We buy for the public technical colleges of several countries under one framework tender. Their assembly and machine-tending benches need six-axis collaborative arms, each with a gripper, force sensing and a camera at the tool.

1. We will take 3,000 a year. The price aim is 16,000 euros each, without the control cabinet.
2. The arm carries a 5 kg workpiece out to 850 mm from its base axis, and returns to a taught point within 0.1 mm.
3. Every joint runs at 180°/s. Base, shoulder and the three wrist joints turn 360° each way, the elbow at least 140° each way from straight. The tooling keeps its power and data throughout.
4. The gripper opens to 50 mm and presses with at least 100 N.
5. The arm measures 300 N and 30 N m at the tool, and sends a still picture of the work about once a second.
6. If the power fails, the arm holds 5 kg at full reach.
7. Our cabinets give 48 V DC, 9 A continuous or 12.5 A for 2 s, and RS-485, all through one cable.
8. The arm comes on a stand in the 45 mm profile system with slot 10, at most 200 x 700 mm on the bench. Its base must also fit our fixtures: four M8 on a 132 mm circle and two 8 mm dowels on a 120 mm circle. Tools follow ISO 9409-1-50-4-M6.
9. Two people lift it with its stand: 32 kg at most.
10. Coolant mist and dust call for IP54.
11. Teachers add up to two hoses or cables of 6 mm, which must be guided from the tool to the upper arm.
12. A college technician changes a whole joint with hand tools. We want few kinds of spare joint.
13. The maker has turning, milling, welding, sheet work and assembly, and buys castings, forgings, mouldings, extrusions, composites, gears, electronics and coatings from outside.

## Design

## What full reach asks of the joints

The links measure 425 and 392.25 mm, and wrist 3 can stand another 94.65 mm out. That is 911.9 mm from the shoulder axis, so 850 mm is covered. A heavy pose has the fingers pointing outward, with the workpiece 817.25 + 82.3 + 188.3 = 1,088 mm from the shoulder axis. It alone then asks 5 × 9.81 × 1.088 = 53 N m of the shoulder. With the arm's own weight I estimate 122 N m there and 18 N m at wrist 1, both still to be tested.

At 180°/s, lifting 122 N m takes 122 × 3.14 / 0.75 = 511 W, or 10.6 A at 48 V before motor losses. The cabinet gives that for 2 s only, so the controller must plan each move within the supply.

## Choosing the layout

| Question | Chosen | Weighed against it |
|---|---|---|
| Links | side by side, 40.85 mm between the tubes | links in one plane, which meet when the elbow folds |
| Joints | three large, three small | six large: about 7.4 kg more at the wrists adds some 60 N m, and 180 N m is over the gear's 150 peak |
| Reducer | strain wave, 101 to 1 | planetary: 3 arcminutes of play are 0.8 mm at 912 mm |
| Brake | sprung pin in a star wheel | power-off disc brake, with a larger coil in every joint |
| Tool lines | through hollow shafts | cables outside, which can't follow whole wrist turns |
| Gripper drive | electric, rack and pinion | compressed air: the small joints have a 5 mm way, and beside the wires a 4 mm hose finds no room |

Two joint sizes serve the price aim and the wish for few spares. Each housing, gear and motor is then needed 9,000 times a year.

## Inside one joint

The gear's outer ring is clamped to the housing, and its rigid ring drives the next link. Its crossed roller bearing carries that link, so the joint needs no other main bearing.

| | Large | Small |
|---|---|---|
| Housing diameter | 116 mm | 75 mm |
| Gear, rated / peak | 67 / 150 N m | 7.8 / 28 N m |
| Motor | 1.6 N m | 0.25 N m |
| At the joint, 75% efficiency | 121 N m | 19 N m |
| Estimated need, arm level | 122 N m | 18 N m |

The speed is 30 rpm × 101 = 3,030 rpm, and the motors are wound for 3,100. The large motor has no margin with the arm level, and both gears then work above their rating. That pose is for passing through and for rest, not for steady turning. Larger gears would make every joint heavier, and a load at rest doesn't need them: the rating is for long turning, 122 and 18 N m stay under the peaks of 150 and 28, and the large motor then gives 122 / 101 = 1.2 of its 1.6 N m. Turning there all day would cut the gears' life to (67 / 122)³ = 17% and (7.8 / 18)³ = 8% of the rated one, so the mean torque of the colleges' usual moves must be checked against the gear maker's limit.

An optical disc reads the motor. A magnet ring on the wire tube, which turns with the output, gives the absolute angle within a turn.

## Stopping without power

A spring lifts a pin by 3 mm into a star with four arms on the motor shaft. A joint at rest moves less than 90° / 101 = 0.9° before it catches. The star sits between dry linings that slip at 1.7 N m in the large joint, which is 172 N m at its output. This holds the estimated 122 N m, and the slip spares the gear when a running motor is caught. A 3 W solenoid frees the pin, and half voltage holds it at 0.75 W. A large brake made to slip at 1.5 N m would keep only about 123 N m when it is set 5% low and the linings' friction falls from 0.35 to 0.3, with nothing left for wear. At 1.7 N m it keeps 1.7 × 101 × 0.95 × 0.3 / 0.35 = 140 N m.

Once the linings have worn by the 0.4 mm that the brake allows, their spring washer is squeezed by 1.2 mm instead of 1.6, and only 140 × 1.2 / 1.6 = 105 N m is left, so they must be changed sooner. Once a day, in a pose that hardly loads the joint, its drive board therefore turns the motor against the pin with 1.3 N m, or 0.2 N m in a small joint. That is 131 and 20 N m at the joint, above the estimated 122 and 18. If the brake slips, the joint is changed, and its linings are renewed on the bench.

At a friction of 0.4 and set 5% high, a sudden stop puts 1.7 × 101 × 1.05 × 0.4 / (0.35 × 0.75) = 275 N m on the joint. Drawn to 2.4 N m, the large seam's M4 screws would hold 230. They are of class 10.9 and drawn to 3.3 N m, which holds 230 × 3.3 / 2.4 = 316 N m. Whether the gear, good for 284 for a moment, bears the stop is to be tested.

## Links that are stiff and cheap

The upper arm is an 86 mm tube with a 3 mm wall, 285.6 mm long. Under 122 N m along its whole length it bends by 122,000 × 285.6 / (69,000 × 674,500) = 0.75 mrad. A 50 mm tube of the same wall would bend 5.5 times as much. The forearm tube is 75 x 2.5 mm. Turned fittings are bonded 24 mm deep into both tubes, and a dowel at each end clocks them.

## From the flange to the fingertips

The tool flange carries the sensor, the camera and the gripper in turn. The sensor's hub hangs on three spokes with thin leaves, and electrodes read its movement. The camera body is also the gripper's coupling. The camera's three seams, to the sensor, at its lid and to the gripper, are plain metal faces that would let coolant in, so a film of silicone sealant closes them. The sensor's body has such faces too, so its upper rim, its seam to the flexure and the heads of its side screws get the same sealant. It is renewed whenever a seam has been opened.

The pinion has a pitch radius of 7.2 mm. At 2.65 N m it gives 368 N, or 184 N on each rack. The grip tips the rack in its way. With a friction of 0.15, a fingertip keeps 184 / (1 + 0.3 × 54.5 / 38.5) = 129 N, less some friction at the rack's side. The finger's 12.5 x 5 mm leg then bends at 129 × 39 / 52 = 97 MPa, before the rise at its corner, so the fingers are 7075-T6.

## Materials and processes at 3,000 arms

| Pieces | Material | Process and what it asks |
|---|---|---|
| Housings, elbow bend | A356 | gravity die cast; 2° draft in the housings' pockets, seats machined |
| Link tubes, rails | 6061, 6063 | extruded; tube ends bored |
| Foot, flanges, end shields, wire tubes, cups | 6061-T6 | turned, milled where needed |
| Sensor, camera and gripper bodies | 6061-T6 | turned or milled, anodised black |
| Flexure, fingers | 7075-T6 | machined; flexure anodised |
| Motor shafts, brake hubs | 42CrMo4 | turned; bearing seats ground |
| Racks, pinion, brake pins | stainless 420 | machined; racks and pins hardened |
| Brake stars, pressure rings | spring steel | laser cut |
| Wear plate | phosphor bronze | laser cut |
| Chain bracket, cable clamp | S355 | laser cut, zinc plated; bracket bent |
| Caps; chain links, holders, saddles | PP; PA6 | injection moulded, with draft |
| Flat rings, wire guides | NBR | moulded |
| Slide rings | PTFE | turned |

Milling 18,000 housings a year from solid would waste most of each block. Castings and extrusions are therefore the second choice that the price aim decides. Gears, motors, bearings, encoders, solenoids, seals, the camera module and connectors are bought. Grinding and hardening aren't among the maker's processes and must be bought too.

## Wires inside, spare way outside

One cable enters the foot and is clamped there. Power and bus run from board to board through the hollow shafts, and each joint's wires twist between two grommets. A 5 A fuse at the elbow protects the thinner wrist wires. The sensor and camera cables end in one plug on the tool flange and turn with it, so they limit no joint.

Teachers' lines lie in an outer chain of ball-jointed links, 41 mm across. There is about 8.9 mm between its core and its bands. A link bends 35° on a 23.5 mm pitch, which is a radius of 39 mm. That is too tight for a line that flexes in every cycle: beside the core, 10.7 mm off the middle, it can bend at 28 mm, where 7.5 × 6 = 45 mm is usual. The links must swing less, and the loops be worked out anew.

## Building it, and changing a joint

1. Each joint is built on the bench: stator, seal and gear, then shaft and end shield, brake, output flange, board and encoders.
2. At a keyhole seam, the hexagon screws are started in the next link. Their heads pass the keyholes, and the joint twists by about 10° and is tightened.
3. At a turning seam a slide ring covers the screws, and a rubber ring keeps it there. The forearm tube's two fixed seams have a rubber ring alone.
4. The arm grows from foot to tool flange. Wires are plugged in, and the caps go on last.
5. The tooling and the chain follow. The seams of sensor and camera get their sealant as they are closed.

To change a joint, the technician takes off its cap, and for most joints a neighbour's too, pulls out the rubber wire guides there and passes the port-side plugs through the boards' notches. The twisting wires are changed with their joint.

## Verdict on each need

| Need | Verdict |
|---|---|
| 3,000 a year, 16,000 euros | not costed, to be done before release; two joint sizes, castings and extruded tubes serve it |
| 5 kg at 850 mm | reach met, 911.9 mm; with the arm level the load may pass and rest, but not keep moving there; the gears' life in usual moves is to be checked |
| 0.1 mm | to be tested |
| 180°/s | missed when the arm draws 9 A: 6 m of base cable with 1 mm² cores lose 12 × 0.0175 × 9 = 1.9 V, and the motors, wound for 3,100 rpm, reach 3,100 × 46.1 / 48 = 2,977 and need 3,030; thicker cores or a faster winding must come first, then the test under load; heavy lifts are limited by the supply: may they be slower? |
| Travel | met by the joints without the outer chain: 360°, elbow 163°; the wrists' inner wires bear an estimated 364° of twist, too near 360° to count on, so the tooling's power and data are to be tested there; on a bench, the bench top stops the upper arm sooner, and with the tool folded back beside wrist 1, the tool can meet the forearm, and its chain holder that joint |
| 50 mm, 100 N | opening met, 2 × 25 mm; force to be tested, about 129 N at the tip before side friction and the wipers' drag |
| 300 N, 30 N m; pictures | to be tested; at 30 N m the flexure bears 280 MPa, over the 160 or so that 7075-T6 stands without end, so its life must be worked out, and so must a picture's time on the shared RS-485 line |
| Hold without power | to be tested, 172 N m when new against an estimated 122; the daily test at 131 N m finds worn linings; whether the gripper motor's own brake keeps the workpiece gripped is to be tested too |
| Cabinet | met if moves are planned within 9 A, or 12.5 A for 2 s |
| Stand, base and tool faces | met: rails 180 x 630 mm, and the inlet bush stays within 200 mm; the foot takes four M8 on 132 mm and two 8 mm dowels on 120 mm, and the tool flange has four M6 on 50 mm; the rails must be bolted to the bench, for loose they tip at 33 × 9.81 × 0.09 = 29 N m |
| 32 kg | met by estimate, 28.0 kg |
| IP54 | missed at the gripper's rack ways, which are open at their ends and at the fingers' slots: the ends need covers with drain holes and the slots wipers. The wipers come first, for covers alone would keep in the dirt that the slots let through. Their lips must fit in the guide's 4.9 mm floor, and their drag and the racks' side friction may take at most 129 − 100 = 29 N from the fingertip; the foot's seam to its plate, the upper arm's two flange seams and the forearm tube's two seams, where the rubber rings cover only the screws, are plain metal too and need the same sealant; the rest, with the sealed seams of sensor and camera, to be tested |
| Two added lines | room met, bend missed; a line must be threaded through the four closed holders, and pressing a 6 mm line in through the 4 mm slits between the bands is to be tested; the chain follows usual work only, and for whole wrist turns its loop from tool to forearm comes off with the lines in it, so that no end hangs loose; is that enough for your teachers? |
| Joint change, few spares | two kinds of joint, though their leads differ with their place in the arm; hand tools suffice, time to be tested |
| Work beside people | not shown: at 180°/s the workpiece can pass at 3.14 × 1.088 = 3.4 m/s; contact forces must be measured and speeds set by ISO/TS 15066 |

Smooth fingers hold 5 kg only when they are shaped to the workpiece. By friction, wet with coolant (0.1), with twofold safety and only the 100 N that you ask of the gripper, I allow 2 × 100 × 0.1 / (2 × 9.81) = 1.0 kg; anything heavier needs shaped fingers. The model has only flat ones, so 5 kg stays open until you name the workpieces to shape them for.

The model that follows doesn't have the gripper's wipers and end covers yet. Its release must wait for them, for the other changes named above and for the check of the gears' life.

design.py (build123d, millimetres) builds the pieces and their assembly, and ends with product, the parts list, where each made piece names the folder of its shop programs. Its other words: bodies: what moves as one, the first standing still; joins: how the copies of a body hold; joints: a tree, each at 0 in the pose drawn; stops: copies that meet at the end of a range; loops: pins that close a linkage; couples: gears, screws, belts and cables; followers: pushed along until they touch; springs: their two ends; order: each copy with the way it comes from, and how far; show: about six seconds of the product at work; stands: false if it is held, hung or bolted down; mounted: what a wall, door or bench holds; yearly: how many are made in a year; spec: the ratings, loads, sizes and flows of such a product; drives: what moves each axis; tools: tool points with their payload; harnesses: wires and cables with their ends, holds and runs, cut to length. Part 1 of 4:

FILE: design.py
"""Six-axis collaborative arm, 5 kg at 850 mm, with force sensor, wrist camera, parallel gripper and cable chain."""

import functools
import math
from collections import defaultdict
from types import SimpleNamespace

from build123d import *


# Axes
SHOULDER_HEIGHT = 89.2
UPPER_ARM = 425
FOREARM = 392.25
WRIST_OFFSET = 109.15
FLANGE_REACH = 82.3
AXIS_RANGE = 360  # each way
ELBOW_FREE = 163

BASE_TURN = 31.5
SHOULDER_LEAN = 4.5
ELBOW_BEND = 123.5
TOOL_TURN = 3

# Common to both sizes of joint. A joint's origin is where its axis (z, toward the cap) meets its side port's (x).
GEAR_RATIO = 101
RIM_SLANT = 22
BLEND = 3  # the crotch between barrel and port
BLEND_FULLNESS = 2
RECESS = 5.5  # a port's recess, which pilots the neighbour's flange
FLANGE_T, WASHER_T, RING_PILOT = 5.5, 0.5, 2
CENTRE_PLAY, PILOT_PLAY, NECK_PLAY = 0.02, 0.04, 0.1  # the first for all that centres the wave generator
PRESS, BEARING_PRESS, STEADY_PRESS = 0.03, 0.01, 0.005
DOWEL, DOWEL_PRESS, DOWEL_PLAY, DOWEL_DEEP = 3, 0.01, 0.02, 4
GLUE_GAP, RETAINER_GAP = 0.06, 0.03  # for epoxy, and for retaining compound
LEAD_IN, SEAL_LEAD = 0.4, 2
GREASE_BACK = 3  # grease screw, behind the seam
SHIELD_THREAD = 8.5
CAST_DRAFT = 2
PORT_RIB = 3.5
PORT_RIB_ANGLES = (64, 116, 244, 296)
GASKET_SHEET, GASKET_T = 2, 1.35  # closed-cell foam as cut, and as the cap squeezes it
RING_SQUEEZE, RING_STRETCH = 0.6, 0.4  # the flat rings are this much wider than their grooves, and smaller than their seats
RING_PROUD, SLIDE_COLLAR, SLIDE_RING_PLAY = 0.3, 0.4, 0.2  # a slide ring's collar reaches this far onto the neck, and its sleeve goes on under the flat ring
GREASE_WASHER, GREASE_SPOT, GREASE_SINK = 5.8, 6.5, 0.2
CAP_WALL, CAP_FULLNESS = 2, 0.9
CAP_LIP, CAP_LIP_H = 1.3, 4.5
CAP_WELL, CAP_BOSS = 7, 10.5
CAP_RIB_T, CAP_RIB_DEEP, CAP_TONGUE, CAP_PLAY = 1.6, 1.8, 2.5, 0.15
CAP_RIDGES = ((138, 24, 36), (177.5, 5, 45))  # on the small cap: first angle, span, top
PRELOAD_GAP = 1  # working height of the wave washers
WHEEL_UP, WHEEL_T, WHEEL_ARMS, ARM_TIP = 3.6, 1.5, 4, 2.6  # brake star, above the end shield
LINING_T, LINING_W, HUB_COLLAR = 0.6, 4, 2
PRESSURE_T, PRESSURE_PLAY, HUB_FLAT, LINING_WEAR, SHIM_T = 0.6, 0.2, 1, 0.4, 0.5  # the slip clutch's keyed ring and its shim
PIN_D, PIN_L, PIN_HEAD, PIN_HEAD_T, PIN_UP = 4, 11, 7, 2.5, 0.5  # brake pin
BRAKE_ANGLE, BRAKE_STROKE = 140, 3
SPRING_D, SPRING_WIRE, SPRING_COILS, SPRING_FITTED, SPRING_FREE = 3.8, 0.25, 16, 7, 15  # 0.28 N with the pin in and 0.44 N with it out
SOLENOID_L, SOLENOID_W, SOLENOID_H, SOLENOID_AXIS, SOLENOID_HOLES, SOLENOID_UP = 20, 12, 11, 6.3, 10, 14.2
LOW_POST, MID_POST, POST_STUD, POST_FLATS = 12, 20, 6, 5.5
BOARD_T, BOARD_THREAD = 1.6, 5.5
BOARD_NOTCH_W, BOARD_NOTCH = 11, 7.5
PEG_D, PEG_AT, NOTCH_LIP, NOTCH_LIP_T, NOTCH_BARB = 2.2, (-10.1, -1.8), 0.7, 1.6, 0.5  # the wire guide in the notch
LANE_D, LANE_X, LANE_Y, LANE_SLIT, APRON_ROOM, APRON_T = 3.2, -2, 2.6, 0.8, 4, 0.9  # its two lanes and its apron
HEAD_ANGLE, HEAD_W, HEAD_DEEP, HEAD_H, HEAD_LAP, HEAD_SCREWS = 240, 20, 13, 10.5, 3, 15
BLOCK_T, BLOCK_DEEP, BLOCK_SCREWS = 4, 7, 5.4  # the read head's bracket
DISC_T, DISC_HUB_H, SET_SCREW = 0.6, 5.5, 4
READER_ANGLE, READER_W, READER_DEEP, READER_T, READER_SCREWS = 275, 16, 8, 3.5, 11
MAGNET_T, MAGNET_GAP, MAGNET_SET = 5.5, 0.5, 1.1  # the ring slides this far each way, and is set to its gap by a gauge laid on the standoffs
COVER_T, COVER_EAR, GROMMET_HOLE, GROMMET_LIP = 1.5, 6.6, 8, 1.2
STEADY_UP, STEADY_FLOAT, STEADY_PILOT, STEADY_WALL = 0.5, 0.8, 1, 3  # the bearing at the wire tube's top, and its cup
WIRE_GRIP, GROMMET_NECK, GROMMET_NECK_H = 2.3, 5, 3  # the grommets' bore stretches over bundles of 2.5 to 3.3
WIRE_TIE_W, WIRE_TIE_T = 2.5, 1
TUBE_GROMMET_L, LINER_WALL = 4, 0.5
CLEAR = {2: 2.4, 2.5: 2.9, 3: 3.4, 4: 4.5, 5: 5.5, 6: 6.6, 8: 9}
PITCH = {2: 0.4, 2.5: 0.45, 3: 0.5, 4: 0.7, 5: 0.8, 6: 1, 8: 1.25}


def joint_size(**given):
    """One size of joint, with the heights that follow from its parts."""
    j = SimpleNamespace(**given)
    j.r = j.d / 2
    j.step = j.port + j.seam
    j.flange_face = -j.seam - RECESS
    j.flange_back = j.flange_face + FLANGE_T
    j.mouth = j.flange_back + WASHER_T + 0.7 * j.m + 0.4
    j.slide_end = j.mouth + j.slide_lap
    j.neck_end = j.slide_end + WASHER_T + 0.7 * j.m  # the slide ring goes back until it bares the screw heads
    j.slide_r = (j.neck + SLIDE_RING_PLAY + j.d) / 4
    j.ring_face = j.flange_face + 5
    j.seat = j.ring_face + j.gear_l
    j.hub_floor = j.ring_face - j.bearing_w - PRELOAD_GAP
    j.hub_end = j.hub_floor - j.m
    j.motor_floor = j.seat + j.seal_w + 1
    j.stack_z = j.motor_floor + 1 + j.winding
    j.shield_z = j.stack_z + j.stack + j.winding + 1
    j.deck = j.shield_z + j.bearing_w + 1.5
    j.wheel_z = j.deck + WHEEL_UP
    j.lining_z = j.wheel_z - LINING_T
    j.hub_bore = j.shaft - 0.2  # the rear bearing passes freely over the brake hub's seat
    j.pressure_z = j.wheel_z + WHEEL_T + LINING_T
    j.shim_z = j.pressure_z + PRESSURE_T + PRELOAD_GAP
    j.clip_z = j.shim_z + SHIM_T - 0.1
    j.hub_top = j.clip_z + j.clip_t + 2.5
    j.spring_z = j.deck + PIN_UP - PIN_L - SPRING_FITTED
    j.board_z = j.deck + LOW_POST
    j.board_top = j.board_z + BOARD_T
    j.board_r = j.room / 2 - 0.5
    j.head_z = j.board_top + BLOCK_T
    j.head_r = j.disc_d / 2 - HEAD_LAP + HEAD_DEEP - BLOCK_DEEP / 2
    j.disc_z = j.head_z + (HEAD_H - DISC_T) / 2
    j.tail_r = (j.shaft - 1) / 2
    j.cover_z = j.board_top + MID_POST
    j.magnet_top = j.cover_z - READER_T - MAGNET_GAP
    j.magnet_stop = j.magnet_top - MAGNET_T - MAGNET_SET
    j.steady_z = j.cover_z + STEADY_UP
    j.tube_top = j.steady_z + j.steady_w
    j.roof_z = j.tube_top + STEADY_FLOAT + GROMMET_LIP
    j.tab_x = j.pin_r - SOLENOID_AXIS
    j.flat = min(j.step + j.hub_end - 2, j.board_r - 1)  # clears the hub of the next joint
    return j


# cap: top of the wall, corner of the shoulder and edge of the crown, each (x, z at the port side, x, z at the far side); plugs: their angles on the board.
LARGE = joint_size(
    name="Large", d=116, port=65.2, seam=70.65, rim=35.2, neck=113, room=110, m=4, bolts=10, pcd=102, keyhole=8.6, twist=10, port_thread=9.2, slide_lap=2.5,
    cap=((57.7, 63.5, -57.3, 34), (57.3, 68.6, -56.6, 53.6), (46, 68.2, -40, 56)),
    post_r=49, posts={45: 20, 205: 8, 315: 20},
    gear_d=110, gear_t=22, gear_l=30.5, gear_pcd=102, gear_bolts=12, gear_screw=30, ring_d=85, ring_pcd=77, ring_bolts=16, spline_d=63.5, cam_t=11,
    bearing="6805", shaft=25, bearing_d=37, bearing_w=7, inner_ring=28.8, shaft_bore=20, cam_bore=28, seal=30, seal_d=37, seal_w=4,
    stator=76, stack=20, winding=4, stator_bore=55, rotor_bore=42, stator_rim=2, hub=43, tube=18, tube_bore=13,
    steady="6702", steady_bore=15, steady_d=21, steady_w=4, steady_ring=16.8, cap_ribs=(14, 125, 235, 346),
    pocket_r=45, pocket_floor=41, pocket_low=-27, shield_r=48, shield_screws=(65, 165, 235, 295), shield_screw=16,
    brake_newtons=142, pin_r=42, arm_root=7.5, arm_fillet=12, wheel_bore=30, shim_d=42, clip_groove=28.6, clip_t=1.5, clip_b=3.5, clip_lug=5, clip_gap=4.2, disc_d=60, magnet_d=30,
    plug_r=46, plugs=dict(J1=64, J2=80, J3=-19, J4=-33, J5=24, J6=159, J7=266, J8=286, J9=96), rated_amps=10.5, motor_wire="AWG18",
    rated=67, peak=150, motor_nm=1.6, grams=dict(flexspline=500, ring=670, cam=110, stator=345, rotor=150, bearing=21, steady=3.4))
SMALL = joint_size(
    name="Small", d=75, port=46.15, seam=48.5, rim=25, neck=72.4, room=69, m=3, bolts=8, pcd=62, keyhole=6.8, twist=10.5, port_thread=6.8, slide_lap=2.2,
    cap=((37, 49, -36.8, 43), (36.2, 60, -36.5, 54.3), (27, 59.3, -27, 55)),
    post_r=31, posts={60: 12, 180: 10, 300: 12},
    gear_d=70, gear_t=16.5, gear_l=23, gear_pcd=64, gear_bolts=8, gear_screw=22, ring_d=50, ring_pcd=44, ring_bolts=8, spline_d=35.6, cam_t=6,
    bearing="6802", shaft=15, bearing_d=24, bearing_w=5, inner_ring=17.9, shaft_bore=11, cam_bore=17, seal=18, seal_d=24, seal_w=3,
    stator=50, stack=8, winding=4, stator_bore=35, rotor_bore=26, stator_rim=1.6, hub=28, tube=10, tube_bore=6,
    steady="MR128", steady_bore=8, steady_d=12, steady_w=3.5, steady_ring=9.1, cap_ribs=(14, 112, 248, 346),
    pocket_r=26, pocket_floor=28, pocket_low=-15, shield_r=30.5, shield_screws=(40, 110, 215, 320), shield_screw=12,
    brake_newtons=32, pin_r=28.5, arm_root=5, arm_fillet=8, wheel_bore=20, shim_d=28, clip_groove=19, clip_t=1.2, clip_b=2.6, clip_lug=4, clip_gap=3.6, disc_d=36, magnet_d=22,
    plug_r=27, plugs=dict(J1=83, J2=107, J3=-24, J4=-44, J5=33, J6=164, J7=199, J8=279), rated_amps=3.4, motor_wire="AWG20",
    rated=7.8, peak=28, motor_nm=0.25, grams=dict(flexspline=250, ring=170, cam=25, stator=83, rotor=33, bearing=7, steady=1))
SUPPLY_AMPS, WRIST_FUSE, TOOL_AMPS = 9, 5, 1.5

# Stand and foot
RAIL_W, RAIL_H, RAIL_L = 90, 45, 630
SLOT_MOUTH, SLOT_LIP, SLOT_W, SLOT_DEEP = 10, 4, 20, 12.5  # slot 10 of the 45 series
PLATE, PLATE_T, PLATE_CORNER, PLATE_EDGE = 180, 15, 2, 0.5
PLATE_SCREWS, PLATE_SEAT, PLATE_SINK, SLOT_NUT_T = (135, 150), 21, 2, 8
FOOT_D, FOOT_T, FOOT_BORE, FOOT_PCD, FOOT_HOLE, FOOT_DOWELS, FOOT_DOWEL_DEEP = 149, 11, 92, 132, 8.5, 120, 8.5
FOOT_H = SHOULDER_HEIGHT - LARGE.seam
INLET_ANGLE, INLET_D, INLET_Z, BASE_CABLE_D = 108, 8, 5.5, 6
BUSH_L, BUSH_BARB, BARB_ROOM = 19, 9.5, 4  # the inlet bush's barb springs out in a slot behind the wall
CLAMP_R, CLAMP_W, CLAMP_L, CLAMP_T, CLAMP_SCREWS, CLAMP_BED, CLAMP_GAP = 48.5, 9, 22, 2.5, 14, 7, 4.8  # the base cable's clamp
EARTH_ANGLE, EARTH_R, EARTH_W, EARTH_DEEP, EARTH_LUG = 180, 50, 10, 4.5, 0.8  # the earth screw and its pocket

# Links
UPPER_TUBE, UPPER_WALL, UPPER_FLANGE_T = 86, 3, 4.5
FORE_TUBE, FORE_WALL = 75, 2.5
SLEEVE_L, SLEEVE_WALL = 24, 3  # bonded lap in the tubes
LAP_CUT, LAP_GLUE, DOWEL_FLOAT = 0.25, 0.1, 0.4  # bored out of the tube's wall, glue line, and the dowel's room each way along the tube
FORE_LAND, FORE_GAP, FORE_COLLAR, FORE_LEDGE, FORE_NECK, FORE_BORE = 2, 4.2, 3, 0.5, 54, 46
FORE_END, FORE_FLANGE_T = FORE_LAND + FORE_GAP + FORE_COLLAR, RECESS + FORE_LAND + FORE_LEDGE
BEND_REACH, BEND_WALL, BEND_COLLAR, BEND_LAND, BEND_FULLNESS = 66, 4, 6, 15, 0.7
BEND_RISE = LARGE.step + SMALL.step - WRIST_OFFSET - LARGE.seam
UPPER_TUBE_L = UPPER_ARM - 2 * (LARGE.port + UPPER_FLANGE_T)
FORE_TUBE_L = FOREARM - SMALL.port - BEND_REACH - 2 * FORE_END

# Tool flange, ISO 9409-1-50-4-M6. The tooling's origin is its face; z points back into the wrist, the camera looks to -y.
TOOL_D = 75
ISO_SPIGOT, ISO_SPIGOT_H, ISO_PCD, ISO_PILOT, ISO_PILOT_H, ISO_DOWEL, ISO_THREAD = 63, 6.5, 50, 31.5, 6, 6, 9
ISO_DOWEL_PLAY = 0.01  # within H7
M6_SEAT = 11
TOOL_H = FLANGE_REACH - SMALL.seam
TOOL_ROOM, TOOL_BOARD_Z, TOOL_BOARD_D, TOOL_BOARD_SCREWS, SOCKET_Z = 54, 14, 52, 45, 20
TOOL_LEDGE = TOOL_BOARD_SCREWS - 6  # bore of the ledge that the board lies on
SOCKET_FLAT, SOCKET_FLAT_W = 36.5, 12
PLUG_NUT_D, PLUG_NUT_L, PLUG_RIBS, PLUG_D, PLUG_KNEE, PLUG_REACH, PLUG_TURN = 10.5, 8.5, 20, 11, 15, 20, 40  # the tool cables' plug
TOOL_PLUGS = ((-7, -12.5), (0, 9))
TOOL_PINS = "TOOL_A TOOL_B IN_1 IN_0 TOOL_SUPPLY GND TOOL_SUPPLY GND"
BRACKET_T, BRACKET_W, BRACKET_REACH, BRACKET_DROP = 2.5, 40, 56, 16
EAR_AT, EAR_W, EAR_REACH, EAR_BRIDGE, EAR_SLOT = 42, 9, 55, 9, (3.5, 2.5)  # the bracket's ear that the tool cables are tied to

# Force sensor
SENSOR_TOP, SENSOR_SEAM, SENSOR_END, SENSOR_FACE = -BRACKET_T, -19, -33, -35.5
ADAPTER_D, ADAPTER_END, ADAPTER_ROOM, ADAPTER_DOWEL, ADAPTER_THREAD = 65, -14, 36, 5, 5
SENSOR_SCREW_Z, SENSOR_BORE, SENSOR_PCD, SENSOR_BOLTS = -10.5, 50, 56, 6
SENSOR_CABLE_ANGLE, CABLE_SLOT_TOP, SENSOR_SPOT, SENSOR_PILOT_Z = 210, -7, (7.5, 3), SENSOR_FACE + 2.5
SENSOR_DOWEL, SENSOR_DOWEL_DEEP = (-28.5, 0), 3.5
SENSOR_SEAL, SENSOR_CORD, SENSOR_GROOVE, SENSOR_SEAL_Z, SENSOR_RECESS = 61, 1.5, 2, -30.2, 63.6
FLEX_BOARD_Z, FLEX_GAP, FLEX_END, FLEX_HUB, FLEX_PCD, FLEX_DOWEL_PCD = -21, 0.25, -27.5, 22, 14, 16
FLEX_SPOKE, FLEX_REACH, FLEX_LEAF, FLEX_LEAF_L, FLEX_SLOT, FLEX_SEAT_R, FLEX_SEAT_W = 6, 22, 1.5, 20, 3, 19.5, 16
ELECTRODE, ELECTRODE_R = (6, 14), 12.8
TAB_X, TAB_W, TAB_H, TAB_T, TAB_FOOT, TAB_FOOT_W, TAB_GAP = 16, 6, 6, 0.4, 2, 3, 0.4  # the electrodes in the slots
TAB_PEG, TAB_PEG_HOLE = 0.7, 0.9
BOARD_DOWEL, BOARD_DOWEL_PLAY, BOARD_DOWEL_R, BOARD_DOWEL_ANGLES = 2.5, 0.05, 22, (45, 165)
SENSOR_BOARD_D, SENSOR_BOARD_SCREWS, SENSOR_PLUG = 49, 43.5, 14

# Camera
CAMERA_SEAM, CAMERA_END, LID_PILOT, LID_ROUND = -40, -55, 2, 3
LID_DOWELS, LID_DOWEL_DEEP, COUPLING_PILOT, COUPLING_DOWEL = ((31.5, 0), (-17, -33)), 3, 2, (31.5, 0)
NOSE_W, NOSE_REACH, NOSE_R, NOSE_BOW, NOSE_LIP, NOSE_SLANT = 52, 50, 4, 150, -49, 25
OPTICS_W, OPTICS_H, OPTICS_T, OPTICS_BACK, LAMP_SPACING = 43, 9.5, 3, 7.5, 34
CAMERA_ROOM_W, CAMERA_ROOM_L, CAMERA_FLOOR, CAMERA_BOARD_SCREWS = 22, 66, -50.5, 54
CAMERA_BAY_L, CAMERA_BAY_W = 27.5, 21
CAMERA_RELIEF, CAMERA_RELIEF_L = 1, 46  # air under the board's tracks and vias, so that only its two ends lie on metal
CAMERA_CABLE_Z, CAMERA_PLUGS = -44, ((6, 0), (0, -13))
CONTACTS_W, CONTACTS_L, CONTACTS_Y = 13, 6, 17
TOOL_CABLE_D, GUARD_D, GUARD_HOLE = 4.6, 6.6, 6.7

# Gripper: radius and depth of the casing's outline
CASING = ((37.5, 14), (34.5, 22), (27.5, 31), (24.8, 42), (26, 53), (33.5, 65), (37.5, 76))
CASING_L, GUIDE_T, GUIDE_ROUND, GRIPPER_FLATS = 84, 14, 4, 60
GRIPPER_PCD, GRIPPER_SCREWS, GRIPPER_SEAT, LOCK_WASHER_T = 63, (30, 150, 210, 330), 14, 0.6
SCALLOP, SCALLOP_FLOOR, SCALLOP_L, NICHE_L = 12, 26, 24, 8.5
GRIPPER_ROOM, GRIPPER_BOARD_D, GRIPPER_BOARD_DOWN, GRIPPER_BOARD_SCREWS, GRIPPER_PLUG = 54, 53, 8, 47, -7
MOTOR_D, MOTOR_L, MOTOR_ROOM, MOTOR_FACE, MOTOR_PILOT, MOTOR_PCD, MOTOR_SHAFT = 32, 52, 40, 78, 16, 26, 6
MOTOR_PILOT_H, MOTOR_SEAL_W = 1.8, 4
MODULE, PINION_TEETH, PINION_W, SHAFT_FLAT = 0.8, 18, 7, 0.5
PINION_R = MODULE * PINION_TEETH / 2
STROKE = 25
RACK_H, RACK_BACK, RACK_FROM, RACK_TO, RACK_ROUND, SLIDE_PLAY = 8.5, 16.5, -33, 7.5, 1, 0.05
WEAR_T, WEAR_D, WEAR_W = 0.5, 73, 39  # the bronze plate that the racks run on
TONGUE_X, TONGUE_Y, TONGUE_W, FINGER_SCREWS = -24, 11.5, 6, 8
FINGER_T, FINGER_W, FINGER_L, FINGER_STEP, FINGER_KNEES, FINGER_FOOT, FINGER_PASS = 5, 12, 45, 6, (13, 24), 6, 0.5
GUIDE_TOP = CAMERA_END - CASING_L
GUIDE_END = GUIDE_TOP - GUIDE_T
GUIDE_SEAT = (6, 3.5)
GUIDE_DOWELS, TIP_PLAY = ((8, 23), (-8, -23)), 0.3
FINGER_Z = GUIDE_END - 0.3
RACK_TOP, WAY_DEEP = GUIDE_TOP - WEAR_T - SLIDE_PLAY, WEAR_T + RACK_H + 2 * SLIDE_PLAY
TONGUE_END = FINGER_Z - RACK_TOP
RACK_GAPS, BACKLASH = range(-11, 3), 0.06

# Cable chain
LINK_PITCH, LINK_D, LINK_W, LINK_WALL, LINK_DRAFT, LINK_SWING, LINK_TWIST = 23.5, 41, 9, 1.5, 1.5, 35, 15
LOBES, LOBE_R, BAND_AT, BAND_SLIT, BAND_TIP, WEB_T = (90, 210, 330), 16.5, 10, 4, 2.5, 2  # BAND_AT: from the socket's centre to the middle of the bands
BALL_D, BALL_PLAY, BALL_TOP, BALL_CUP, STEM_D, STEM_BORE, SOCKET_D, SOCKET_LIP, BARREL_BORE = 12, 0.1, 4.2, 5.6, 6.4, 3, 15.4, 2.3, 10.8
SOCKET_SLIT, SOCKET_SLIT_TOP, LUG_W, LUG_H, LUG_REACH = 6, 6.5, 2, 1.4, 7.2  # the ball's lugs in the socket's slits end each link's twist
HOLDER_W, HOLDER_H, HOLDER_T, HOLDER_WALL, HOLDER_BOLTS, HOLDER_EAR, HOLDER_FEET = 50, 58, 7, 2, 70, 5, 30
FIN_UP, FIN_T, FIN_REACH, HOLDER_DRAFT = 1.5, 2, 21, 1.5
HOLDER_BORE, HOLDER_PLAY = 36, 0.1
HOLDER_SWING_IN, HOLDER_SWING_OUT = 28, 32  # the links before and after a holder then meet its faces
SADDLE_W, SADDLE_L, SADDLE_H, SADDLE_WALL, SADDLE_VEE = 46, 44, 22.6, 2.5, 20
PAD_W, PAD_T, PAD_SQUEEZE, PAD_AT = 12, 1.5, 0.2, 14.6  # the rubber in the vee
END_PIN_D, END_PIN_L, END_PIN_TOP = 10, 20, 4
SADDLE_SHIFT = 12  # from the holder to the tie, in the saddle's middle
TIE_W, TIE_T = 4.8, 1.3


def polar(r, angle, z=0.0):
    return (r * math.cos(math.radians(angle)), r * math.sin(math.radians(angle)), z)


def circle_of(pcd, count, z=0.0, start=None):
    """Points on a bolt circle; the first lies half a pitch from x."""
    return [polar(pcd / 2, (180 / count if start is None else start) + 360 * k / count, z) for k in range(count)]


def turn(angle):
    return Rot(0, 0, angle)


def up(z):
    return Pos(0, 0, z)


FLIP = Rot(180, 0, 0)
SIDEWAYS = Location(Plane((0, 0, 0), x_dir=(0, 0, 1), z_dir=(1, 0, 0)))  # z along x, x along z
ON = (Align.CENTER, Align.CENTER, Align.MIN)
UNDER = (Align.CENTER, Align.CENTER, Align.MAX)


def radial(r, angle, z):
    """A place on a round wall, with z pointing outward."""
    return turn(angle) * Pos(r, 0, z) * SIDEWAYS


def chamfered(points):
    """The corners of an outline; a third number on a corner is its chamfer."""
    out = []
    for before, p, after in zip(points[-1:] + points[:-1], points, points[1:] + points[:1]):
        if len(p) == 2:
            out.append(p)
        else:
            out += [tuple(p[i] + (q[i] - p[i]) * p[2] / math.dist(p[:2], q[:2]) for i in (0, 1)) for q in (before, after)]
    return out


def outline(points, plane=Plane.XZ):
    corners = chamfered(list(points))
    if sum(a[0] * b[1] - a[1] * b[0] for a, b in zip(corners, corners[1:] + corners[:1])) < 0:
        corners.reverse()
    return Face(Wire.make_polygon([plane.from_local_coords(p) for p in corners]))


def ring_section(bore, d, z0, z1):
    return [(bore / 2, z0), (d / 2, z0), (d / 2, z1), (bore / 2, z1)]


def turned(section):
    with BuildPart() as piece:
        revolve(outline(section), Axis.Z)
    return piece.part


def drill(places, d, depth, pointed=False):
    """Holes in the part being built, down each place's z."""
    with Locations(*places):
        Cylinder(d / 2, depth, align=UNDER, mode=Mode.SUBTRACT)
        if pointed:
            with Locations(up(-depth)):
                Cone(0, d / 2, 0.3 * d, align=UNDER, mode=Mode.SUBTRACT)


def from_below(points):
    return [Pos(*p) * FLIP for p in points]


def countersink(places, m, depth):
    """Clearance holes with seats for ISO 10642 heads."""
    drill(places, CLEAR[m], depth)
    with Locations(*places):
        Cone(m / 2, 1.12 * m, 0.62 * m, align=UNDER, mode=Mode.SUBTRACT)


def lead_in(mouth, d):
    """Chamfers the mouth of a bore that runs down its z."""
    with Locations(mouth):
        Cone(d / 2 - 1, d / 2 + LEAD_IN, 1 + LEAD_IN, align=UNDER, mode=Mode.SUBTRACT)


def thread_depth(j):
    return 6 + 1.5 * PITCH[j.m]


def cut_port(j, face, depth=None):
    """The face that takes a joint's flange: recess, screw circle and grease hole."""
    drill([face], j.neck, RECESS)
    drill([face * Pos(*p) for p in circle_of(j.pcd, j.bolts, -RECESS)], j.m, depth or thread_depth(j))
    drill([face * radial(j.r + 1, 0, -GREASE_BACK)], 3.2, 3)
    drill([face * radial(j.r + 1, 0, -GREASE_BACK)], GREASE_SPOT, 1 + GREASE_SINK)


def keyholes(j):
    """Bayonet tracks for the hexagon heads."""
    with BuildSketch(mode=Mode.PRIVATE) as tracks:
        with PolarLocations(j.pcd / 2, j.bolts, 180 / j.bolts + j.twist):
            Circle(j.keyhole / 2)
        for k in range(j.bolts):
            first = (k + 0.5) * 360 / j.bolts
            SlotArc(Edge.make_circle(j.pcd / 2, start_angle=first, end_angle=first + j.twist), CLEAR[j.m])
    return tracks.sketch


def cut_keyholes(j, z, thick=FLANGE_T):
    """The tracks, and the grease screw's thread, in a flange whose outer face is at z."""
    extrude(up(z) * keyholes(j), thick, dir=(0, 0, 1), mode=Mode.SUBTRACT)
    drill([radial(j.neck / 2, 0, z + RECESS - GREASE_BACK)], 3, 6)


# ---------------------------------------------------------------- joints


def rim_plane(j, lift=0.0):
    return Plane(up(j.rim + lift) * Rot(0, -RIM_SLANT, 0))


@functools.cache
def tee(r):
    """Where barrel and port of one radius flow together: fans that are tight in the crotch and broad at the sides."""
    reach, top, arc = r + BLEND, r + 1, math.sqrt(0.5)
    faces = [Face.extrude(Edge.make_three_point_arc((0, r, -reach), (-r, 0, -reach), (0, -r, -reach)), (0, 0, reach + top))]
    for side in (r, -r):
        edges = [Edge.make_line((0, side, -reach), (0, side, top))]
        for end in (-reach, top):
            rows = [[(h, y, end), (h, y, math.copysign(h, end)), (reach, y, math.copysign(h, end))] for h, y in ((r, 0), (r, side), (0, side))]
            faces.append(Face.make_bezier_surface(rows, [[w, w * BLEND_FULLNESS, w] for w in (1, arc, 1)]))
            edges.append(Edge.make_bezier(*rows[-1], weights=[1, BLEND_FULLNESS, 1]))
        faces.append(Face(Wire(edges)))
    for centre, across in (((0, 0, -reach), (r, 0, 0)), ((0, 0, top), (r, 0, 0)), ((reach, 0, 0), (0, 0, r))):
        c, u, v = Vector(centre), Vector(across), Vector(0, r, 0)
        faces.append(Face(Wire([Edge.make_three_point_arc(c + v, c + u * way, c - v) for way in (1, -1)])))
    return Solid(Shell(faces)).fix()


def housing_skin(j, stock=0.0):
    """The outside of a housing as one solid, with stock on its three ends."""
    reach = j.r + BLEND
    with BuildPart() as skin:
        add(tee(j.r))
        extrude(skin.faces().filter_by(Plane.XY).sort_by(Axis.Z)[-1], 10, dir=(0, 0, 1))
        extrude(skin.faces().filter_by(Plane.XY).sort_by(Axis.Z)[0], stock - j.mouth - reach, dir=(0, 0, -1))
        extrude(skin.faces().filter_by(Plane.YZ).sort_by(Axis.X)[-1], j.port + stock - reach, dir=(1, 0, 0))
        split(bisect_by=rim_plane(j, stock), keep=Keep.BOTTOM)
    return skin.part


def port_pocket(j, stock=0.0):
    """The ribbed room behind the port, through which the wires rise to the board."""
    floor, depth = Plane.YZ.offset(j.pocket_floor), j.port - RECESS - j.pocket_floor
    lean = math.tan(math.radians(CAST_DRAFT))
    with BuildPart() as pocket:
        for x in (0, depth + stock):
            with BuildSketch(floor.offset(x)) as level:
                Circle(j.pocket_r + (x - depth) * lean)
                with Locations((0, j.pocket_low - (x - depth) * lean)):
                    Rectangle(j.d, j.d, align=(Align.CENTER, Align.MAX), mode=Mode.SUBTRACT)
                fillet(level.vertices().group_by(Axis.Y)[0], 4)
        loft(ruled=True)
        for angle in PORT_RIB_ANGLES:
            with BuildSketch(floor):
                with Locations(turn(90 + angle) * Pos(j.hub / 2 + 3, 0)):
                    Rectangle(j.r, PORT_RIB + 2 * depth * lean, align=(Align.MIN, Align.CENTER))
            extrude(amount=depth + stock, taper=CAST_DRAFT, mode=Mode.SUBTRACT)
    return pocket.part


def housing_bores(j):
    """Diameter and floor of each bore: those from the output end, then those from the cap end."""
    return ([(j.gear_d + CENTRE_PLAY, j.seat), (j.seal_d, j.motor_floor - 1), (j.seal + 2, j.motor_floor)],
            [(j.room, j.shield_z), (j.stator + GLUE_GAP, j.stack_z), (j.stator - j.stator_rim, j.motor_floor)])


def make_housing(j):
    front, rear = housing_bores(j)
    with BuildPart() as housing:
        add(housing_skin(j))
        add(port_pocket(j, 1), mode=Mode.SUBTRACT)
        revolve(outline(ring_section(j.neck, j.d + 2, j.mouth, j.neck_end)), Axis.Z, mode=Mode.SUBTRACT)
        for d, floor in front:
            drill([up(j.mouth) * FLIP], d, floor - j.mouth)
        for d, floor in rear:
            drill([up(j.d)], d, j.d - floor)
        lead_in(up(j.shield_z), j.stator)
        lead_in(up(j.mouth) * FLIP, j.gear_d)
        lead_in(up(j.seat) * FLIP, j.seal_d)
        cut_port(j, Pos(j.port, 0, 0) * SIDEWAYS, j.port_thread)
        drill(from_below(circle_of(j.gear_pcd, j.gear_bolts, j.seat)), j.m, j.gear_screw - j.gear_t + 1)
        drill([polar(j.shield_r, a, j.shield_z) for a in j.shield_screws], 3, SHIELD_THREAD)
        drill([polar(j.pin_r, BRAKE_ANGLE, j.shield_z)], PIN_D + 0.3, j.shield_z - j.spring_z)
    return housing.part


def cap_oval(x1, z1, x0, z0):
    """A slanted section of a cap that is round when seen along the axis."""
    plane = Plane(Pos((x0 + x1) / 2, 0, (z0 + z1) / 2) * Rot(0, -math.degrees(math.atan2(z1 - z0, x1 - x0)), 0))
    return Face(Wire([Edge.make_ellipse(math.hypot(x1 - x0, z1 - z0) / 2, (x1 - x0) / 2, plane)]))


def rim_row(j, r, lift):
    rise = r * math.tan(math.radians(RIM_SLANT))
    return r, j.rim + GASKET_T + lift + rise, -r, j.rim + GASKET_T + lift - rise


def rim_oval(j, r, lift):
    return cap_oval(*rim_row(j, r, lift))


def dome(rows):
    """A drafted wall from the first row to the second, and a round shoulder from there to the last."""
    faces, ends, arc = [], ([], []), (1, math.sqrt(0.5), 1)
    for a, b in ((1, 1), (1, -1), (-1, 1), (-1, -1)):
        net = [[((x1 + x0 + c * (x1 - x0)) / 2, s * (x1 - x0) / 2, (z1 + z0 + c * (z1 - z0)) / 2) for c, s in ((a, 0), (a, b), (0, b))] for x1, z1, x0, z0 in rows]
        faces += [Face.make_bezier_surface(net[:2], [arc, arc]), Face.make_bezier_surface(net[1:], [[w * k for w in arc] for k in (1, CAP_FULLNESS, 1)])]
        for end, row in zip(ends, (net[0], net[-1])):
            end.append(Edge.make_bezier(*row, weights=arc))
    return Solid(Shell([*faces, *(Face(Wire(end)) for end in ends)])).fix()


def post_tops(j):
    return [polar(j.post_r, angle, j.cover_z + COVER_T + length) for angle, length in j.posts.items()]


def cap_skin(j):
    with BuildPart() as skin:
        add(dome([rim_row(j, j.r, 1), *j.cap]))
        if j is SMALL:
            for first, span, top in CAP_RIDGES:
                ridge = [(j.r - 2, 0), (j.r + 0.8, 0), (j.r + 0.8 - top / 50, top - 1), (j.r - 2, top + 1)]
                revolve(outline(ridge).rotate(Axis.Z, first), Axis.Z, span)
            split(bisect_by=rim_plane(j, GASKET_T + 2), keep=Keep.TOP)
        loft([rim_oval(j, j.r + CAP_LIP, 0), rim_oval(j, j.r + CAP_LIP - 0.08, CAP_LIP_H - 1), rim_oval(j, j.r - 1.5, CAP_LIP_H + 1)], ruled=True)
    return skin.part


def rib_foot(j, angle):
    return j.rim + polar(j.room / 2, angle)[0] * math.tan(math.radians(RIM_SLANT)) - CAP_TONGUE


def cap_rib(j, angle):
    with BuildPart() as rib:
        with BuildSketch(Plane(turn(angle) * Pos(j.room / 2, 0, rib_foot(j, angle)))):
            Rectangle(2 * CAP_RIB_DEEP, CAP_RIB_T)
        extrude(amount=45, taper=-0.6)
    return rib.part


def cap_tongue(j, angle):
    """The end of a rib enters the housing's bore, so that a push on the cap goes into the housing and not into the standoffs."""
    r, foot = j.room / 2 - CAP_PLAY, rib_foot(j, angle)
    with BuildPart() as tongue:
        add(cap_rib(j, angle))
        revolve(outline([(0, foot), (r - 0.6, foot), (r - 0.02, foot + 1), (r + 0.04, foot + 6), (0, foot + 6)]).rotate(Axis.Z, angle + 180), Axis.Z, mode=Mode.INTERSECT)
    return tongue.part


def cap_room(j):
    insets = ((CAP_WALL, 0), (CAP_WALL, CAP_WALL), (0, CAP_WALL))
    rows = [(x1 - side, z1 - drop, x0 + side, z0 - drop) for (x1, z1, x0, z0), (side, drop) in zip(j.cap, insets)]
    with BuildPart() as room:
        add(dome([rim_row(j, j.r - CAP_WALL, -1), *rows]))
        for angle, top in zip(j.posts, post_tops(j)):
            with BuildSketch(Plane(Pos(*top) * turn(angle))):
                with Locations((CAP_BOSS / 2, 0)):
                    SlotOverall(2 * CAP_BOSS, CAP_BOSS)
            extrude(amount=20, taper=-1.5, mode=Mode.SUBTRACT)
        add([cap_rib(j, angle) for angle in j.cap_ribs], mode=Mode.SUBTRACT)
    return room.part


def cap_wells(j):
    """The screws' recesses, which open toward the cap's edge."""
    with BuildPart() as wells:
        for angle, top in zip(j.posts, post_tops(j)):
            with Locations(top):
                Cylinder(CLEAR[3] / 2, CAP_WALL, align=ON)
            with BuildSketch(Plane(Pos(*top) * turn(angle) * up(CAP_WALL))):
                with Locations((CAP_BOSS / 2, 0)):
                    SlotCenterToCenter(CAP_BOSS, CAP_WELL)
            extrude(amount=15, taper=-2.3)
    return wells.part


def make_cap(j):
    with BuildPart() as cap:
        add(cap_skin(j))
        add(cap_room(j), mode=Mode.SUBTRACT)
        add(cap_wells(j), mode=Mode.SUBTRACT)
        add([cap_tongue(j, angle) for angle in j.cap_ribs])
    return cap.part


def make_gasket(j):
    stretch = 1 / math.cos(math.radians(RIM_SLANT))
    with BuildPart() as gasket:
        with BuildSketch():
            Ellipse((j.r + 0.4) * stretch, j.r + 0.4)
            Ellipse((j.room / 2 + 0.4) * stretch, j.room / 2 + 0.4, mode=Mode.SUBTRACT)
        extrude(amount=GASKET_SHEET)
    return gasket.part


def slide_ring_section(j):
    """The flat ring presses it on the face of the next link, and holds its sleeve down on the housing's neck."""
    bore, collar = (j.neck + SLIDE_RING_PLAY) / 2, j.mouth + SLIDE_COLLAR
    return [(bore, -j.seam), (j.r, -j.seam), (j.r, collar), (j.slide_r, collar), (j.slide_r, j.slide_end), (bore, j.slide_end)]


def make_slide_ring(j):
    return turned(slide_ring_section(j))


def make_flat_ring(j):
    seat, sleeve, edge = (j.neck - RING_STRETCH) / 2, j.slide_r - RING_STRETCH / 4, j.r + RING_PROUD
    front, ledge, back = j.mouth + SLIDE_COLLAR - RING_SQUEEZE / 2, j.slide_end, j.neck_end + RING_SQUEEZE / 2
    return turned([(sleeve, front), (edge, front), (edge, back), (seat, back), (seat, ledge), (sleeve, ledge)])


def make_forearm_flat_ring():
    """Two beads with a groove between them."""
    seat, edge, middle, half = (SMALL.neck - RING_STRETCH) / 2, FORE_TUBE / 2 + RING_PROUD, FORE_GAP / 2, (FORE_GAP + RING_SQUEEZE) / 2
    return turned([(seat, middle - half), (edge, middle - half, 0.5), (edge, middle - 0.5), (edge - RING_PROUD, middle), (edge, middle + 0.5), (edge, middle + half, 0.5), (seat, middle + half)])


def output_flange_section(j):
    """The front bearing is bonded into its bore while the wave washer sets its preload."""
    seat, edge, pilot, bore = j.tube / 2 - 0.5, (j.neck - NECK_PLAY) / 2, (j.ring_d + CENTRE_PLAY) / 2, (j.bearing_d + CENTRE_PLAY) / 2
    collar, top = (j.pcd - j.keyhole) / 2 - 0.6, j.ring_face + RING_PILOT
    return [(seat, j.hub_end), (j.hub / 2, j.hub_end, LEAD_IN), (j.hub / 2, j.flange_face), (edge, j.flange_face, LEAD_IN), (edge, j.flange_back),
            (collar, j.flange_back), (collar, top), (pilot, top, LEAD_IN), (pilot, j.ring_face), (bore, j.ring_face, LEAD_IN), (bore, j.hub_floor), (seat, j.hub_floor)]


def grease_radius(j):
    return j.spline_d / 2 - 2.5


def make_output_flange(j):
    z = -j.seam - GREASE_BACK
    with BuildPart() as flange:
        revolve(outline(output_flange_section(j)), Axis.Z)
        cut_keyholes(j, j.flange_face)
        countersink(from_below(circle_of(j.ring_pcd, j.ring_bolts, j.flange_face)), j.m, j.ring_face - j.flange_face)
        drill([radial(j.neck / 2, 0, z)], 2.5, j.neck / 2 - grease_radius(j), pointed=True)  # grease way to the teeth
        drill([(grease_radius(j) + 1, 0, j.ring_face)], 2, j.ring_face - z)
    return flange.part


def wire_tube_section(j):
    """Seats from the output end: flange, magnet ring, and the bearing that steadies the ring under its reader."""
    seat, ring, steady = (j.tube + PRESS) / 2 - 0.5, j.tube / 2 - 0.5, (j.steady_bore + STEADY_PRESS) / 2
    return [(j.tube_bore / 2, j.hub_end), (seat, j.hub_end, 0.3), (seat, j.hub_floor), (j.tube / 2, j.hub_floor), (j.tube / 2, j.magnet_stop),
            (ring, j.magnet_stop), (ring, j.steady_z, 0.2), (steady, j.steady_z), (steady, j.tube_top, 0.3), (j.tube_bore / 2, j.tube_top)]


def make_wire_tube(j):
    return turned(wire_tube_section(j))


def bearing_cup_section(j):
    """Centres the cover plate on the wire tube's bearing, whose outer ring floats in it; its roof takes the grommet."""
    bore, pilot, edge, seat, top = (j.steady_d + CENTRE_PLAY) / 2, j.steady_d / 2 + STEADY_PILOT, j.steady_d / 2 + STEADY_WALL, j.cover_z + COVER_T, j.roof_z + COVER_T
    return [(bore, j.cover_z, 0.3), (pilot, j.cover_z, 0.3), (pilot, seat), (edge, seat), (edge, top, 1), (GROMMET_HOLE / 2, top), (GROMMET_HOLE / 2, j.roof_z), (bore, j.roof_z)]


def make_bearing_cup(j):
    return turned(bearing_cup_section(j))


def motor_shaft_section(j):
    """Seats from the output end: front bearing, wave generator, seal (with a cone that leads its lip on), rotor, rear bearing, brake hub and code disc."""
    front, cam_end, rotor_z, rear, tail, end = j.ring_face - j.bearing_w, j.ring_face + 1 + j.cam_t, j.stack_z - 2, j.shield_z + j.bearing_w - 0.2, j.disc_z - DISC_HUB_H, j.disc_z
    seat, cam, rotor, collar, hub = (j.shaft + BEARING_PRESS) / 2, (j.cam_bore + PRESS) / 2, (j.rotor_bore - GLUE_GAP) / 2, j.rotor_bore / 2 + 1, (j.hub_bore + PRESS) / 2
    return [(j.shaft_bore / 2, front), (seat, front, LEAD_IN), (seat, j.ring_face), (cam, j.ring_face, 0.3), (cam, cam_end), ((j.cam_bore + j.seal) / 4, cam_end),
            (j.seal / 2, cam_end + SEAL_LEAD), (j.seal / 2, rotor_z - 1.5), (collar, rotor_z - 1.5), (collar, rotor_z), (rotor, rotor_z),
            (rotor, rotor_z + j.stack + 4, LEAD_IN), (j.cam_bore / 2, rotor_z + j.stack + 4), (j.cam_bore / 2, j.shield_z), (seat, j.shield_z), (seat, rear), (hub, rear),
            (hub, tail, 0.2), (j.tail_r - PILOT_PLAY / 2, tail), (j.tail_r - PILOT_PLAY / 2, end, LEAD_IN), (j.shaft_bore / 2, end)]


def make_motor_shaft(j):
    return turned(motor_shaft_section(j))


def end_shield_section(j):
    edge, lip, bore = (j.room - CENTRE_PLAY) / 2, j.bearing_d / 2 - 1.5, (j.bearing_d + CENTRE_PLAY) / 2
    return [(bore, j.shield_z, LEAD_IN), (edge, j.shield_z, LEAD_IN), (edge, j.deck, LEAD_IN), (lip, j.deck),
            (lip, j.shield_z + j.bearing_w), (bore, j.shield_z + j.bearing_w)]


def shield_notch(j):
    """The way of the motor leads and the joint's wires past the end shield."""
    with BuildSketch() as notch:
        with Locations((j.stator_bore / 2 - 1, 0)):
            RectangleRounded(j.r, 16, 4, align=(Align.MIN, Align.CENTER))
        with Locations((j.flat, 0)):
            Rectangle(j.r, j.r, align=(Align.MIN, Align.CENTER))
    return notch.sketch


def make_end_shield(j):
    with BuildPart() as shield:
        revolve(outline(end_shield_section(j)), Axis.Z)
        extrude(shield_notch(j), j.r, both=True, mode=Mode.SUBTRACT)
        drill([polar(j.shield_r, a, j.deck) for a in j.shield_screws], CLEAR[3], j.r)
        drill([polar(j.post_r, a, j.deck) for a in j.posts], 3, j.r)
        drill([polar(j.pin_r, BRAKE_ANGLE, j.deck)], PIN_D, j.r)
    return shield.part


def brake_hub_section(j):
    """A soft wave washer clamps the brake star between two dry linings (friction 0.35), one on the hub and one on a keyed pressure ring.
    On a torque tester the shim is chosen so that it slips at 1.7 N m (large) or 0.27 N m (small), within 5%: 172 or 27 N m at the joint, where weight and payload ask 122 or 18.
    If the friction drifts to 0.3 it still holds 140 or 22, and a daily test with 1.3 or 0.2 N m from the motor finds worn linings.
    If it drifts to 0.4, a pin stop through a gear of 75% efficiency puts 275 or 44 N m on the joint:
    under the 316 or 62 that a seam holds, and the 284 or 54 that the gear bears for a moment."""
    foot, seat, bore, collar = j.shield_z + j.bearing_w, j.wheel_bore / 2, j.hub_bore / 2, j.lining_z - HUB_COLLAR
    return [(bore, foot, 0.3), (j.inner_ring / 2, foot), (j.inner_ring / 2, collar), (seat + LINING_W, collar), (seat + LINING_W, j.lining_z), (seat, j.lining_z),
            (seat, j.clip_z), (j.clip_groove / 2, j.clip_z), (j.clip_groove / 2, j.clip_z + j.clip_t + 0.1), (seat, j.clip_z + j.clip_t + 0.1),  # DIN 471 groove
            (seat, j.hub_top, LEAD_IN), (bore, j.hub_top)]


def hub_flats(j, play=0.0):
    with BuildSketch(mode=Mode.PRIVATE) as flats:
        with PolarLocations((j.wheel_bore + play) / 2 - HUB_FLAT, 2):
            Rectangle(2 * HUB_FLAT, j.wheel_bore, align=(Align.MIN, Align.CENTER))
    return flats.sketch


def make_brake_hub(j):
    with BuildPart() as hub:
        revolve(outline(brake_hub_section(j)), Axis.Z)
        extrude(up(j.hub_top) * hub_flats(j), j.pressure_z - LINING_WEAR - j.hub_top, mode=Mode.SUBTRACT)
    return hub.part


def make_pressure_ring(j):
    """The flats in its bore key it to the brake hub, so that nothing slips but the linings."""
    with BuildSketch() as bore:
        Circle((j.wheel_bore + PRESSURE_PLAY) / 2)
        add(hub_flats(j, PRESSURE_PLAY), mode=Mode.SUBTRACT)
    with BuildPart() as ring:
        Cylinder(j.wheel_bore / 2 + LINING_W, PRESSURE_T, align=ON)
        extrude(bore.sketch, PRESSURE_T, mode=Mode.SUBTRACT)
    return ring.part

def make_brake_star(j):
    """The pin stops it dead, so it is light, and each arm tapers like a spring. From 3030 rpm the large one has 0.28 J, and its arm bends at 1170 MPa
    (the small one's at 920); the hardened and tempered strip, C75S, yields at 1450."""
    ring, tip = j.wheel_bore / 2 + LINING_W, j.pin_r - 1.5 - ARM_TIP / 2
    with BuildPart() as star:
        with BuildSketch() as plan:
            Circle(ring)
            with PolarLocations(0, WHEEL_ARMS):
                Polygon((ring - 1, -j.arm_root / 2), (tip, -ARM_TIP / 2), (tip, ARM_TIP / 2), (ring - 1, j.arm_root / 2), align=None)
            fillet(plan.vertices().filter_by(lambda v: abs(math.hypot(v.X, v.Y) - ring) < 0.01), j.arm_fillet)
            with PolarLocations(tip, WHEEL_ARMS):
                Circle(ARM_TIP / 2)
            Circle(j.wheel_bore / 2 + 0.15, mode=Mode.SUBTRACT)
        extrude(amount=WHEEL_T)
    return star.part


def brake_pin_section():
    shank = PIN_D / 2 - 0.05
    return [(0, -PIN_L), (shank, -PIN_L, 0.3), (shank, 0), (PIN_HEAD / 2, 0), (PIN_HEAD / 2, PIN_HEAD_T, 0.3), (0, PIN_HEAD_T)]


def make_brake_pin():
    return turned(brake_pin_section())


def make_brake_spring():
    return turned(ring_section(SPRING_D - 2 * SPRING_WIRE, SPRING_D, 0, SPRING_FITTED))


def head_place(j):
    return turn(HEAD_ANGLE) * Pos(j.head_r, 0, 0)


def reader_place(j):
    return turn(READER_ANGLE) * Pos(j.magnet_d / 2, 0, 0)


def pair(spacing, z=0.0):
    return [Pos(0, side * spacing / 2, z) for side in (-1, 1)]


def make_drive_board(j):
    with BuildPart() as board:
        with BuildSketch():
            Circle(j.board_r)
            Circle(j.wheel_bore / 2 + 1, mode=Mode.SUBTRACT)
            with Locations((j.flat, 0)):
                RectangleRounded(2 * BOARD_NOTCH, BOARD_NOTCH_W, 2, mode=Mode.SUBTRACT)
                Rectangle(j.r, j.r, align=(Align.MIN, Align.CENTER), mode=Mode.SUBTRACT)
                with Locations(PEG_AT):
                    Circle(PEG_D / 2, mode=Mode.SUBTRACT)
            with Locations(*[polar(j.post_r, a) for a in j.posts], polar(j.pin_r, BRAKE_ANGLE)):
                Circle(1.6, mode=Mode.SUBTRACT)
            with Locations(*[head_place(j) * p for p in pair(BLOCK_SCREWS)]):
                Circle(1.35, mode=Mode.SUBTRACT)
        extrude(amount=BOARD_T)
    return board.part


def make_wire_guide():
    """Hard rubber, pushed into the board's notch. Its slit lanes grip the motor leads and the joint's wires, and its apron keeps them off the brake star."""
    side, drop = BOARD_NOTCH_W / 2, LOW_POST - WHEEL_UP + 1
    with BuildPart() as guide:
        with BuildSketch():
            RectangleRounded(2 * (BOARD_NOTCH + NOTCH_LIP), 2 * (side + NOTCH_LIP), 2 + NOTCH_LIP)
            with Locations(Pos(*PEG_AT) * Pos(PEG_D, 0)):
                SlotCenterToCenter(2 * PEG_D, PEG_D + 1)
        extrude(amount=NOTCH_LIP_T)
        with BuildSketch():
            RectangleRounded(2 * BOARD_NOTCH, BOARD_NOTCH_W, 2)
            with Locations(PEG_AT):
                Circle(PEG_D / 2)
        extrude(amount=-BOARD_T)
        with BuildSketch(Plane.XY.offset(-BOARD_T)):
            RectangleRounded(2 * (APRON_ROOM + APRON_T), BOARD_NOTCH_W, 1)
        extrude(amount=-drop, taper=0.6)
        barbs = [(side + NOTCH_BARB, -BOARD_T), (side - NOTCH_BARB, -BOARD_T - 3)]
        extrude(outline(barbs + [(-y, z) for y, z in barbs[::-1]], Plane.YZ), APRON_ROOM - 0.5, both=True)
        with BuildSketch(Plane.XY.offset(-BOARD_T - drop)):
            RectangleRounded(2 * APRON_ROOM, BOARD_NOTCH_W - 2 * APRON_T, 1.5)
        extrude(amount=drop, taper=0.6, mode=Mode.SUBTRACT)
        with BuildSketch():
            with Locations((LANE_X, -LANE_Y), (LANE_X, LANE_Y)):
                Circle(LANE_D / 2)
                Rectangle(LANE_D, LANE_SLIT, align=(Align.MIN, Align.CENTER))
            with Locations((0.5, 0)):
                Rectangle(20, 20, align=(Align.MIN, Align.CENTER))
        extrude(amount=20, both=True, mode=Mode.SUBTRACT)
    return guide.part


def head_bracket_plan():
    with BuildSketch() as plan:
        RectangleRounded(BLOCK_DEEP, HEAD_W + 1, 1.5)
    return plan.sketch


def make_head_bracket():
    with BuildPart() as bracket:
        extrude(head_bracket_plan(), BLOCK_T)
        drill(pair(HEAD_SCREWS, BLOCK_T) + pair(BLOCK_SCREWS, BLOCK_T), 2.5, BLOCK_T)
    return bracket.part


def cover_flat(j):
    """The level part of the cover plate; x points to the solenoid."""
    back = turn(-BRAKE_ANGLE)
    with BuildSketch() as flat:
        Circle(j.tab_x - 1)
        for angle in j.posts:
            with Locations(back * turn(angle) * Pos(j.post_r / 2, 0)):
                SlotCenterToCenter(j.post_r, COVER_EAR)
        with Locations((j.tab_x - 2 * COVER_T, 0)):
            Rectangle(10, SOLENOID_W + 10, align=(Align.MIN, Align.CENTER), mode=Mode.SUBTRACT)
        with Locations(*[back * Pos(*polar(j.post_r, a)) for a in j.posts]):
            Circle(1.6, mode=Mode.SUBTRACT)
        with Locations(*[back * reader_place(j) * p for p in pair(READER_SCREWS)]):
            Circle(CLEAR[2] / 2, mode=Mode.SUBTRACT)
        Circle(j.steady_d / 2 + STEADY_PILOT + GLUE_GAP, mode=Mode.SUBTRACT)
    return flat.sketch


def bent_tab(x, t, drop):
    """Section of a tab bent down from a sheet on z = 0, with an inner radius of one thickness and its outer face at x."""
    with BuildSketch(Plane.XZ) as tab:
        with Locations((x - 2 * t, -t)):
            Circle(2 * t)
            Circle(t, mode=Mode.SUBTRACT)
            Rectangle(2 * t, 2 * t, align=Align.MIN, mode=Mode.INTERSECT)
        with Locations((x, -t)):
            Rectangle(t, drop - t, align=Align.MAX)
    return tab.sketch


SOLENOID_DROPS = [LOW_POST + BOARD_T + MID_POST - SOLENOID_UP - SOLENOID_L / 2 + side * SOLENOID_HOLES / 2 for side in (-1, 1)]
COVER_DROP = SOLENOID_DROPS[1] + 3


def make_cover_plate(j):
    with BuildPart() as plate:
        extrude(cover_flat(j), COVER_T)
        extrude(bent_tab(j.tab_x, COVER_T, COVER_DROP), SOLENOID_W / 2, both=True)
        drill([radial(j.tab_x, 0, -drop) for drop in SOLENOID_DROPS], CLEAR[2], COVER_T)
    return plate.part


# Bought parts of the joints


def race_radius(j):
    return (j.ring_d + j.gear_pcd - j.m) / 4


def make_flexspline(j):
    """The gear's fixed part: the hat-shaped flexspline with the crossed roller bearing's outer ring on its brim."""
    cup, race, end = j.spline_d / 2, race_radius(j), j.seat - j.gear_t
    middle = j.seat - j.gear_t / 2 - 1
    with BuildPart() as gear:
        revolve(outline([(cup - 0.5, j.ring_face + 1), (cup, j.ring_face + 1), (cup, j.seat - 1), (race, j.seat - 1), (race, middle + 2), (race + 1.5, middle), (race, middle - 2),
                         (race, end), (j.gear_d / 2, end), (j.gear_d / 2, j.seat, LEAD_IN), (race, j.seat), (race, j.seat - 0.5), (cup - 0.5, j.seat - 0.5)]), Axis.Z)
        drill(circle_of(j.gear_pcd, j.gear_bolts, j.seat), CLEAR[j.m], j.gear_t)
    return gear.part


def make_rigid_ring(j):
    """The gear's output: the rigid ring on the crossed roller bearing's inner ring."""
    cup, race, middle = j.spline_d / 2 + 0.1, race_radius(j) - 0.05, j.seat - j.gear_t / 2 - 1
    with BuildPart() as gear:
        revolve(outline([(cup, j.ring_face), (j.ring_d / 2, j.ring_face, 0.3), (j.ring_d / 2, j.seat - j.gear_t), (race, j.seat - j.gear_t), (race, middle - 2), (race + 1.5, middle),
                         (race, middle + 2), (race, j.seat - 2), (cup + 1, j.seat - 2), (cup + 1, j.ring_face + j.cam_t + 2), (cup, j.ring_face + j.cam_t + 2)]), Axis.Z)
        drill(from_below(circle_of(j.ring_pcd, j.ring_bolts, j.ring_face)), j.m, 9)
    return gear.part


def make_wave_generator(j):
    return turned(ring_section(j.cam_bore, j.spline_d - 1.1, j.ring_face + 1, j.ring_face + 1 + j.cam_t))


def make_stator(j):
    bore, coil_in, coil_out, top = j.stator_bore / 2, j.stator_bore / 2 + 1.3, j.stator / 2 - j.stator_rim, j.stack + j.winding
    with BuildPart() as stator:
        revolve(outline([(bore, 0), (coil_in, 0), (coil_in, -j.winding, 1), (coil_out, -j.winding, 1), (coil_out, 0), (j.stator / 2, 0), (j.stator / 2, j.stack),
                         (coil_out, j.stack), (coil_out, top, 1), (coil_in, top, 1), (coil_in, j.stack), (bore, j.stack)]), Axis.Z)
        with PolarLocations(bore, 18, 10):
            Box(2.4, 1.2, j.stack, align=ON, mode=Mode.SUBTRACT)
    return stator.part


def make_rotor(j):
    return turned(ring_section(j.rotor_bore, j.stator_bore - 1.2, -2, j.stack + 2))


def make_inner_ring(bore, shoulder, width):
    return turned(ring_section(bore, shoulder, 0, width))


def make_outer_ring(shoulder, d, width):
    """With the balls and the two seals."""
    bore, land = shoulder / 2 + 0.05, d / 2 - (d - shoulder) / 5
    return turned([(bore, 0.3), (land, 0.3), (land, 0), (d / 2, 0), (d / 2, width), (land, width), (land, width - 0.3), (bore, width - 0.3)])


def make_shaft_seal(shaft, d, width):
    lip, edge = shaft / 2, d / 2
    return turned([(lip, 0), (lip + 0.8, 0), (lip + 1.8, width - 1), (edge - 1, width - 1), (edge - 1, 0), (edge, 0), (edge, width, 0.3), (lip + 1, width), (lip, 0.5)])
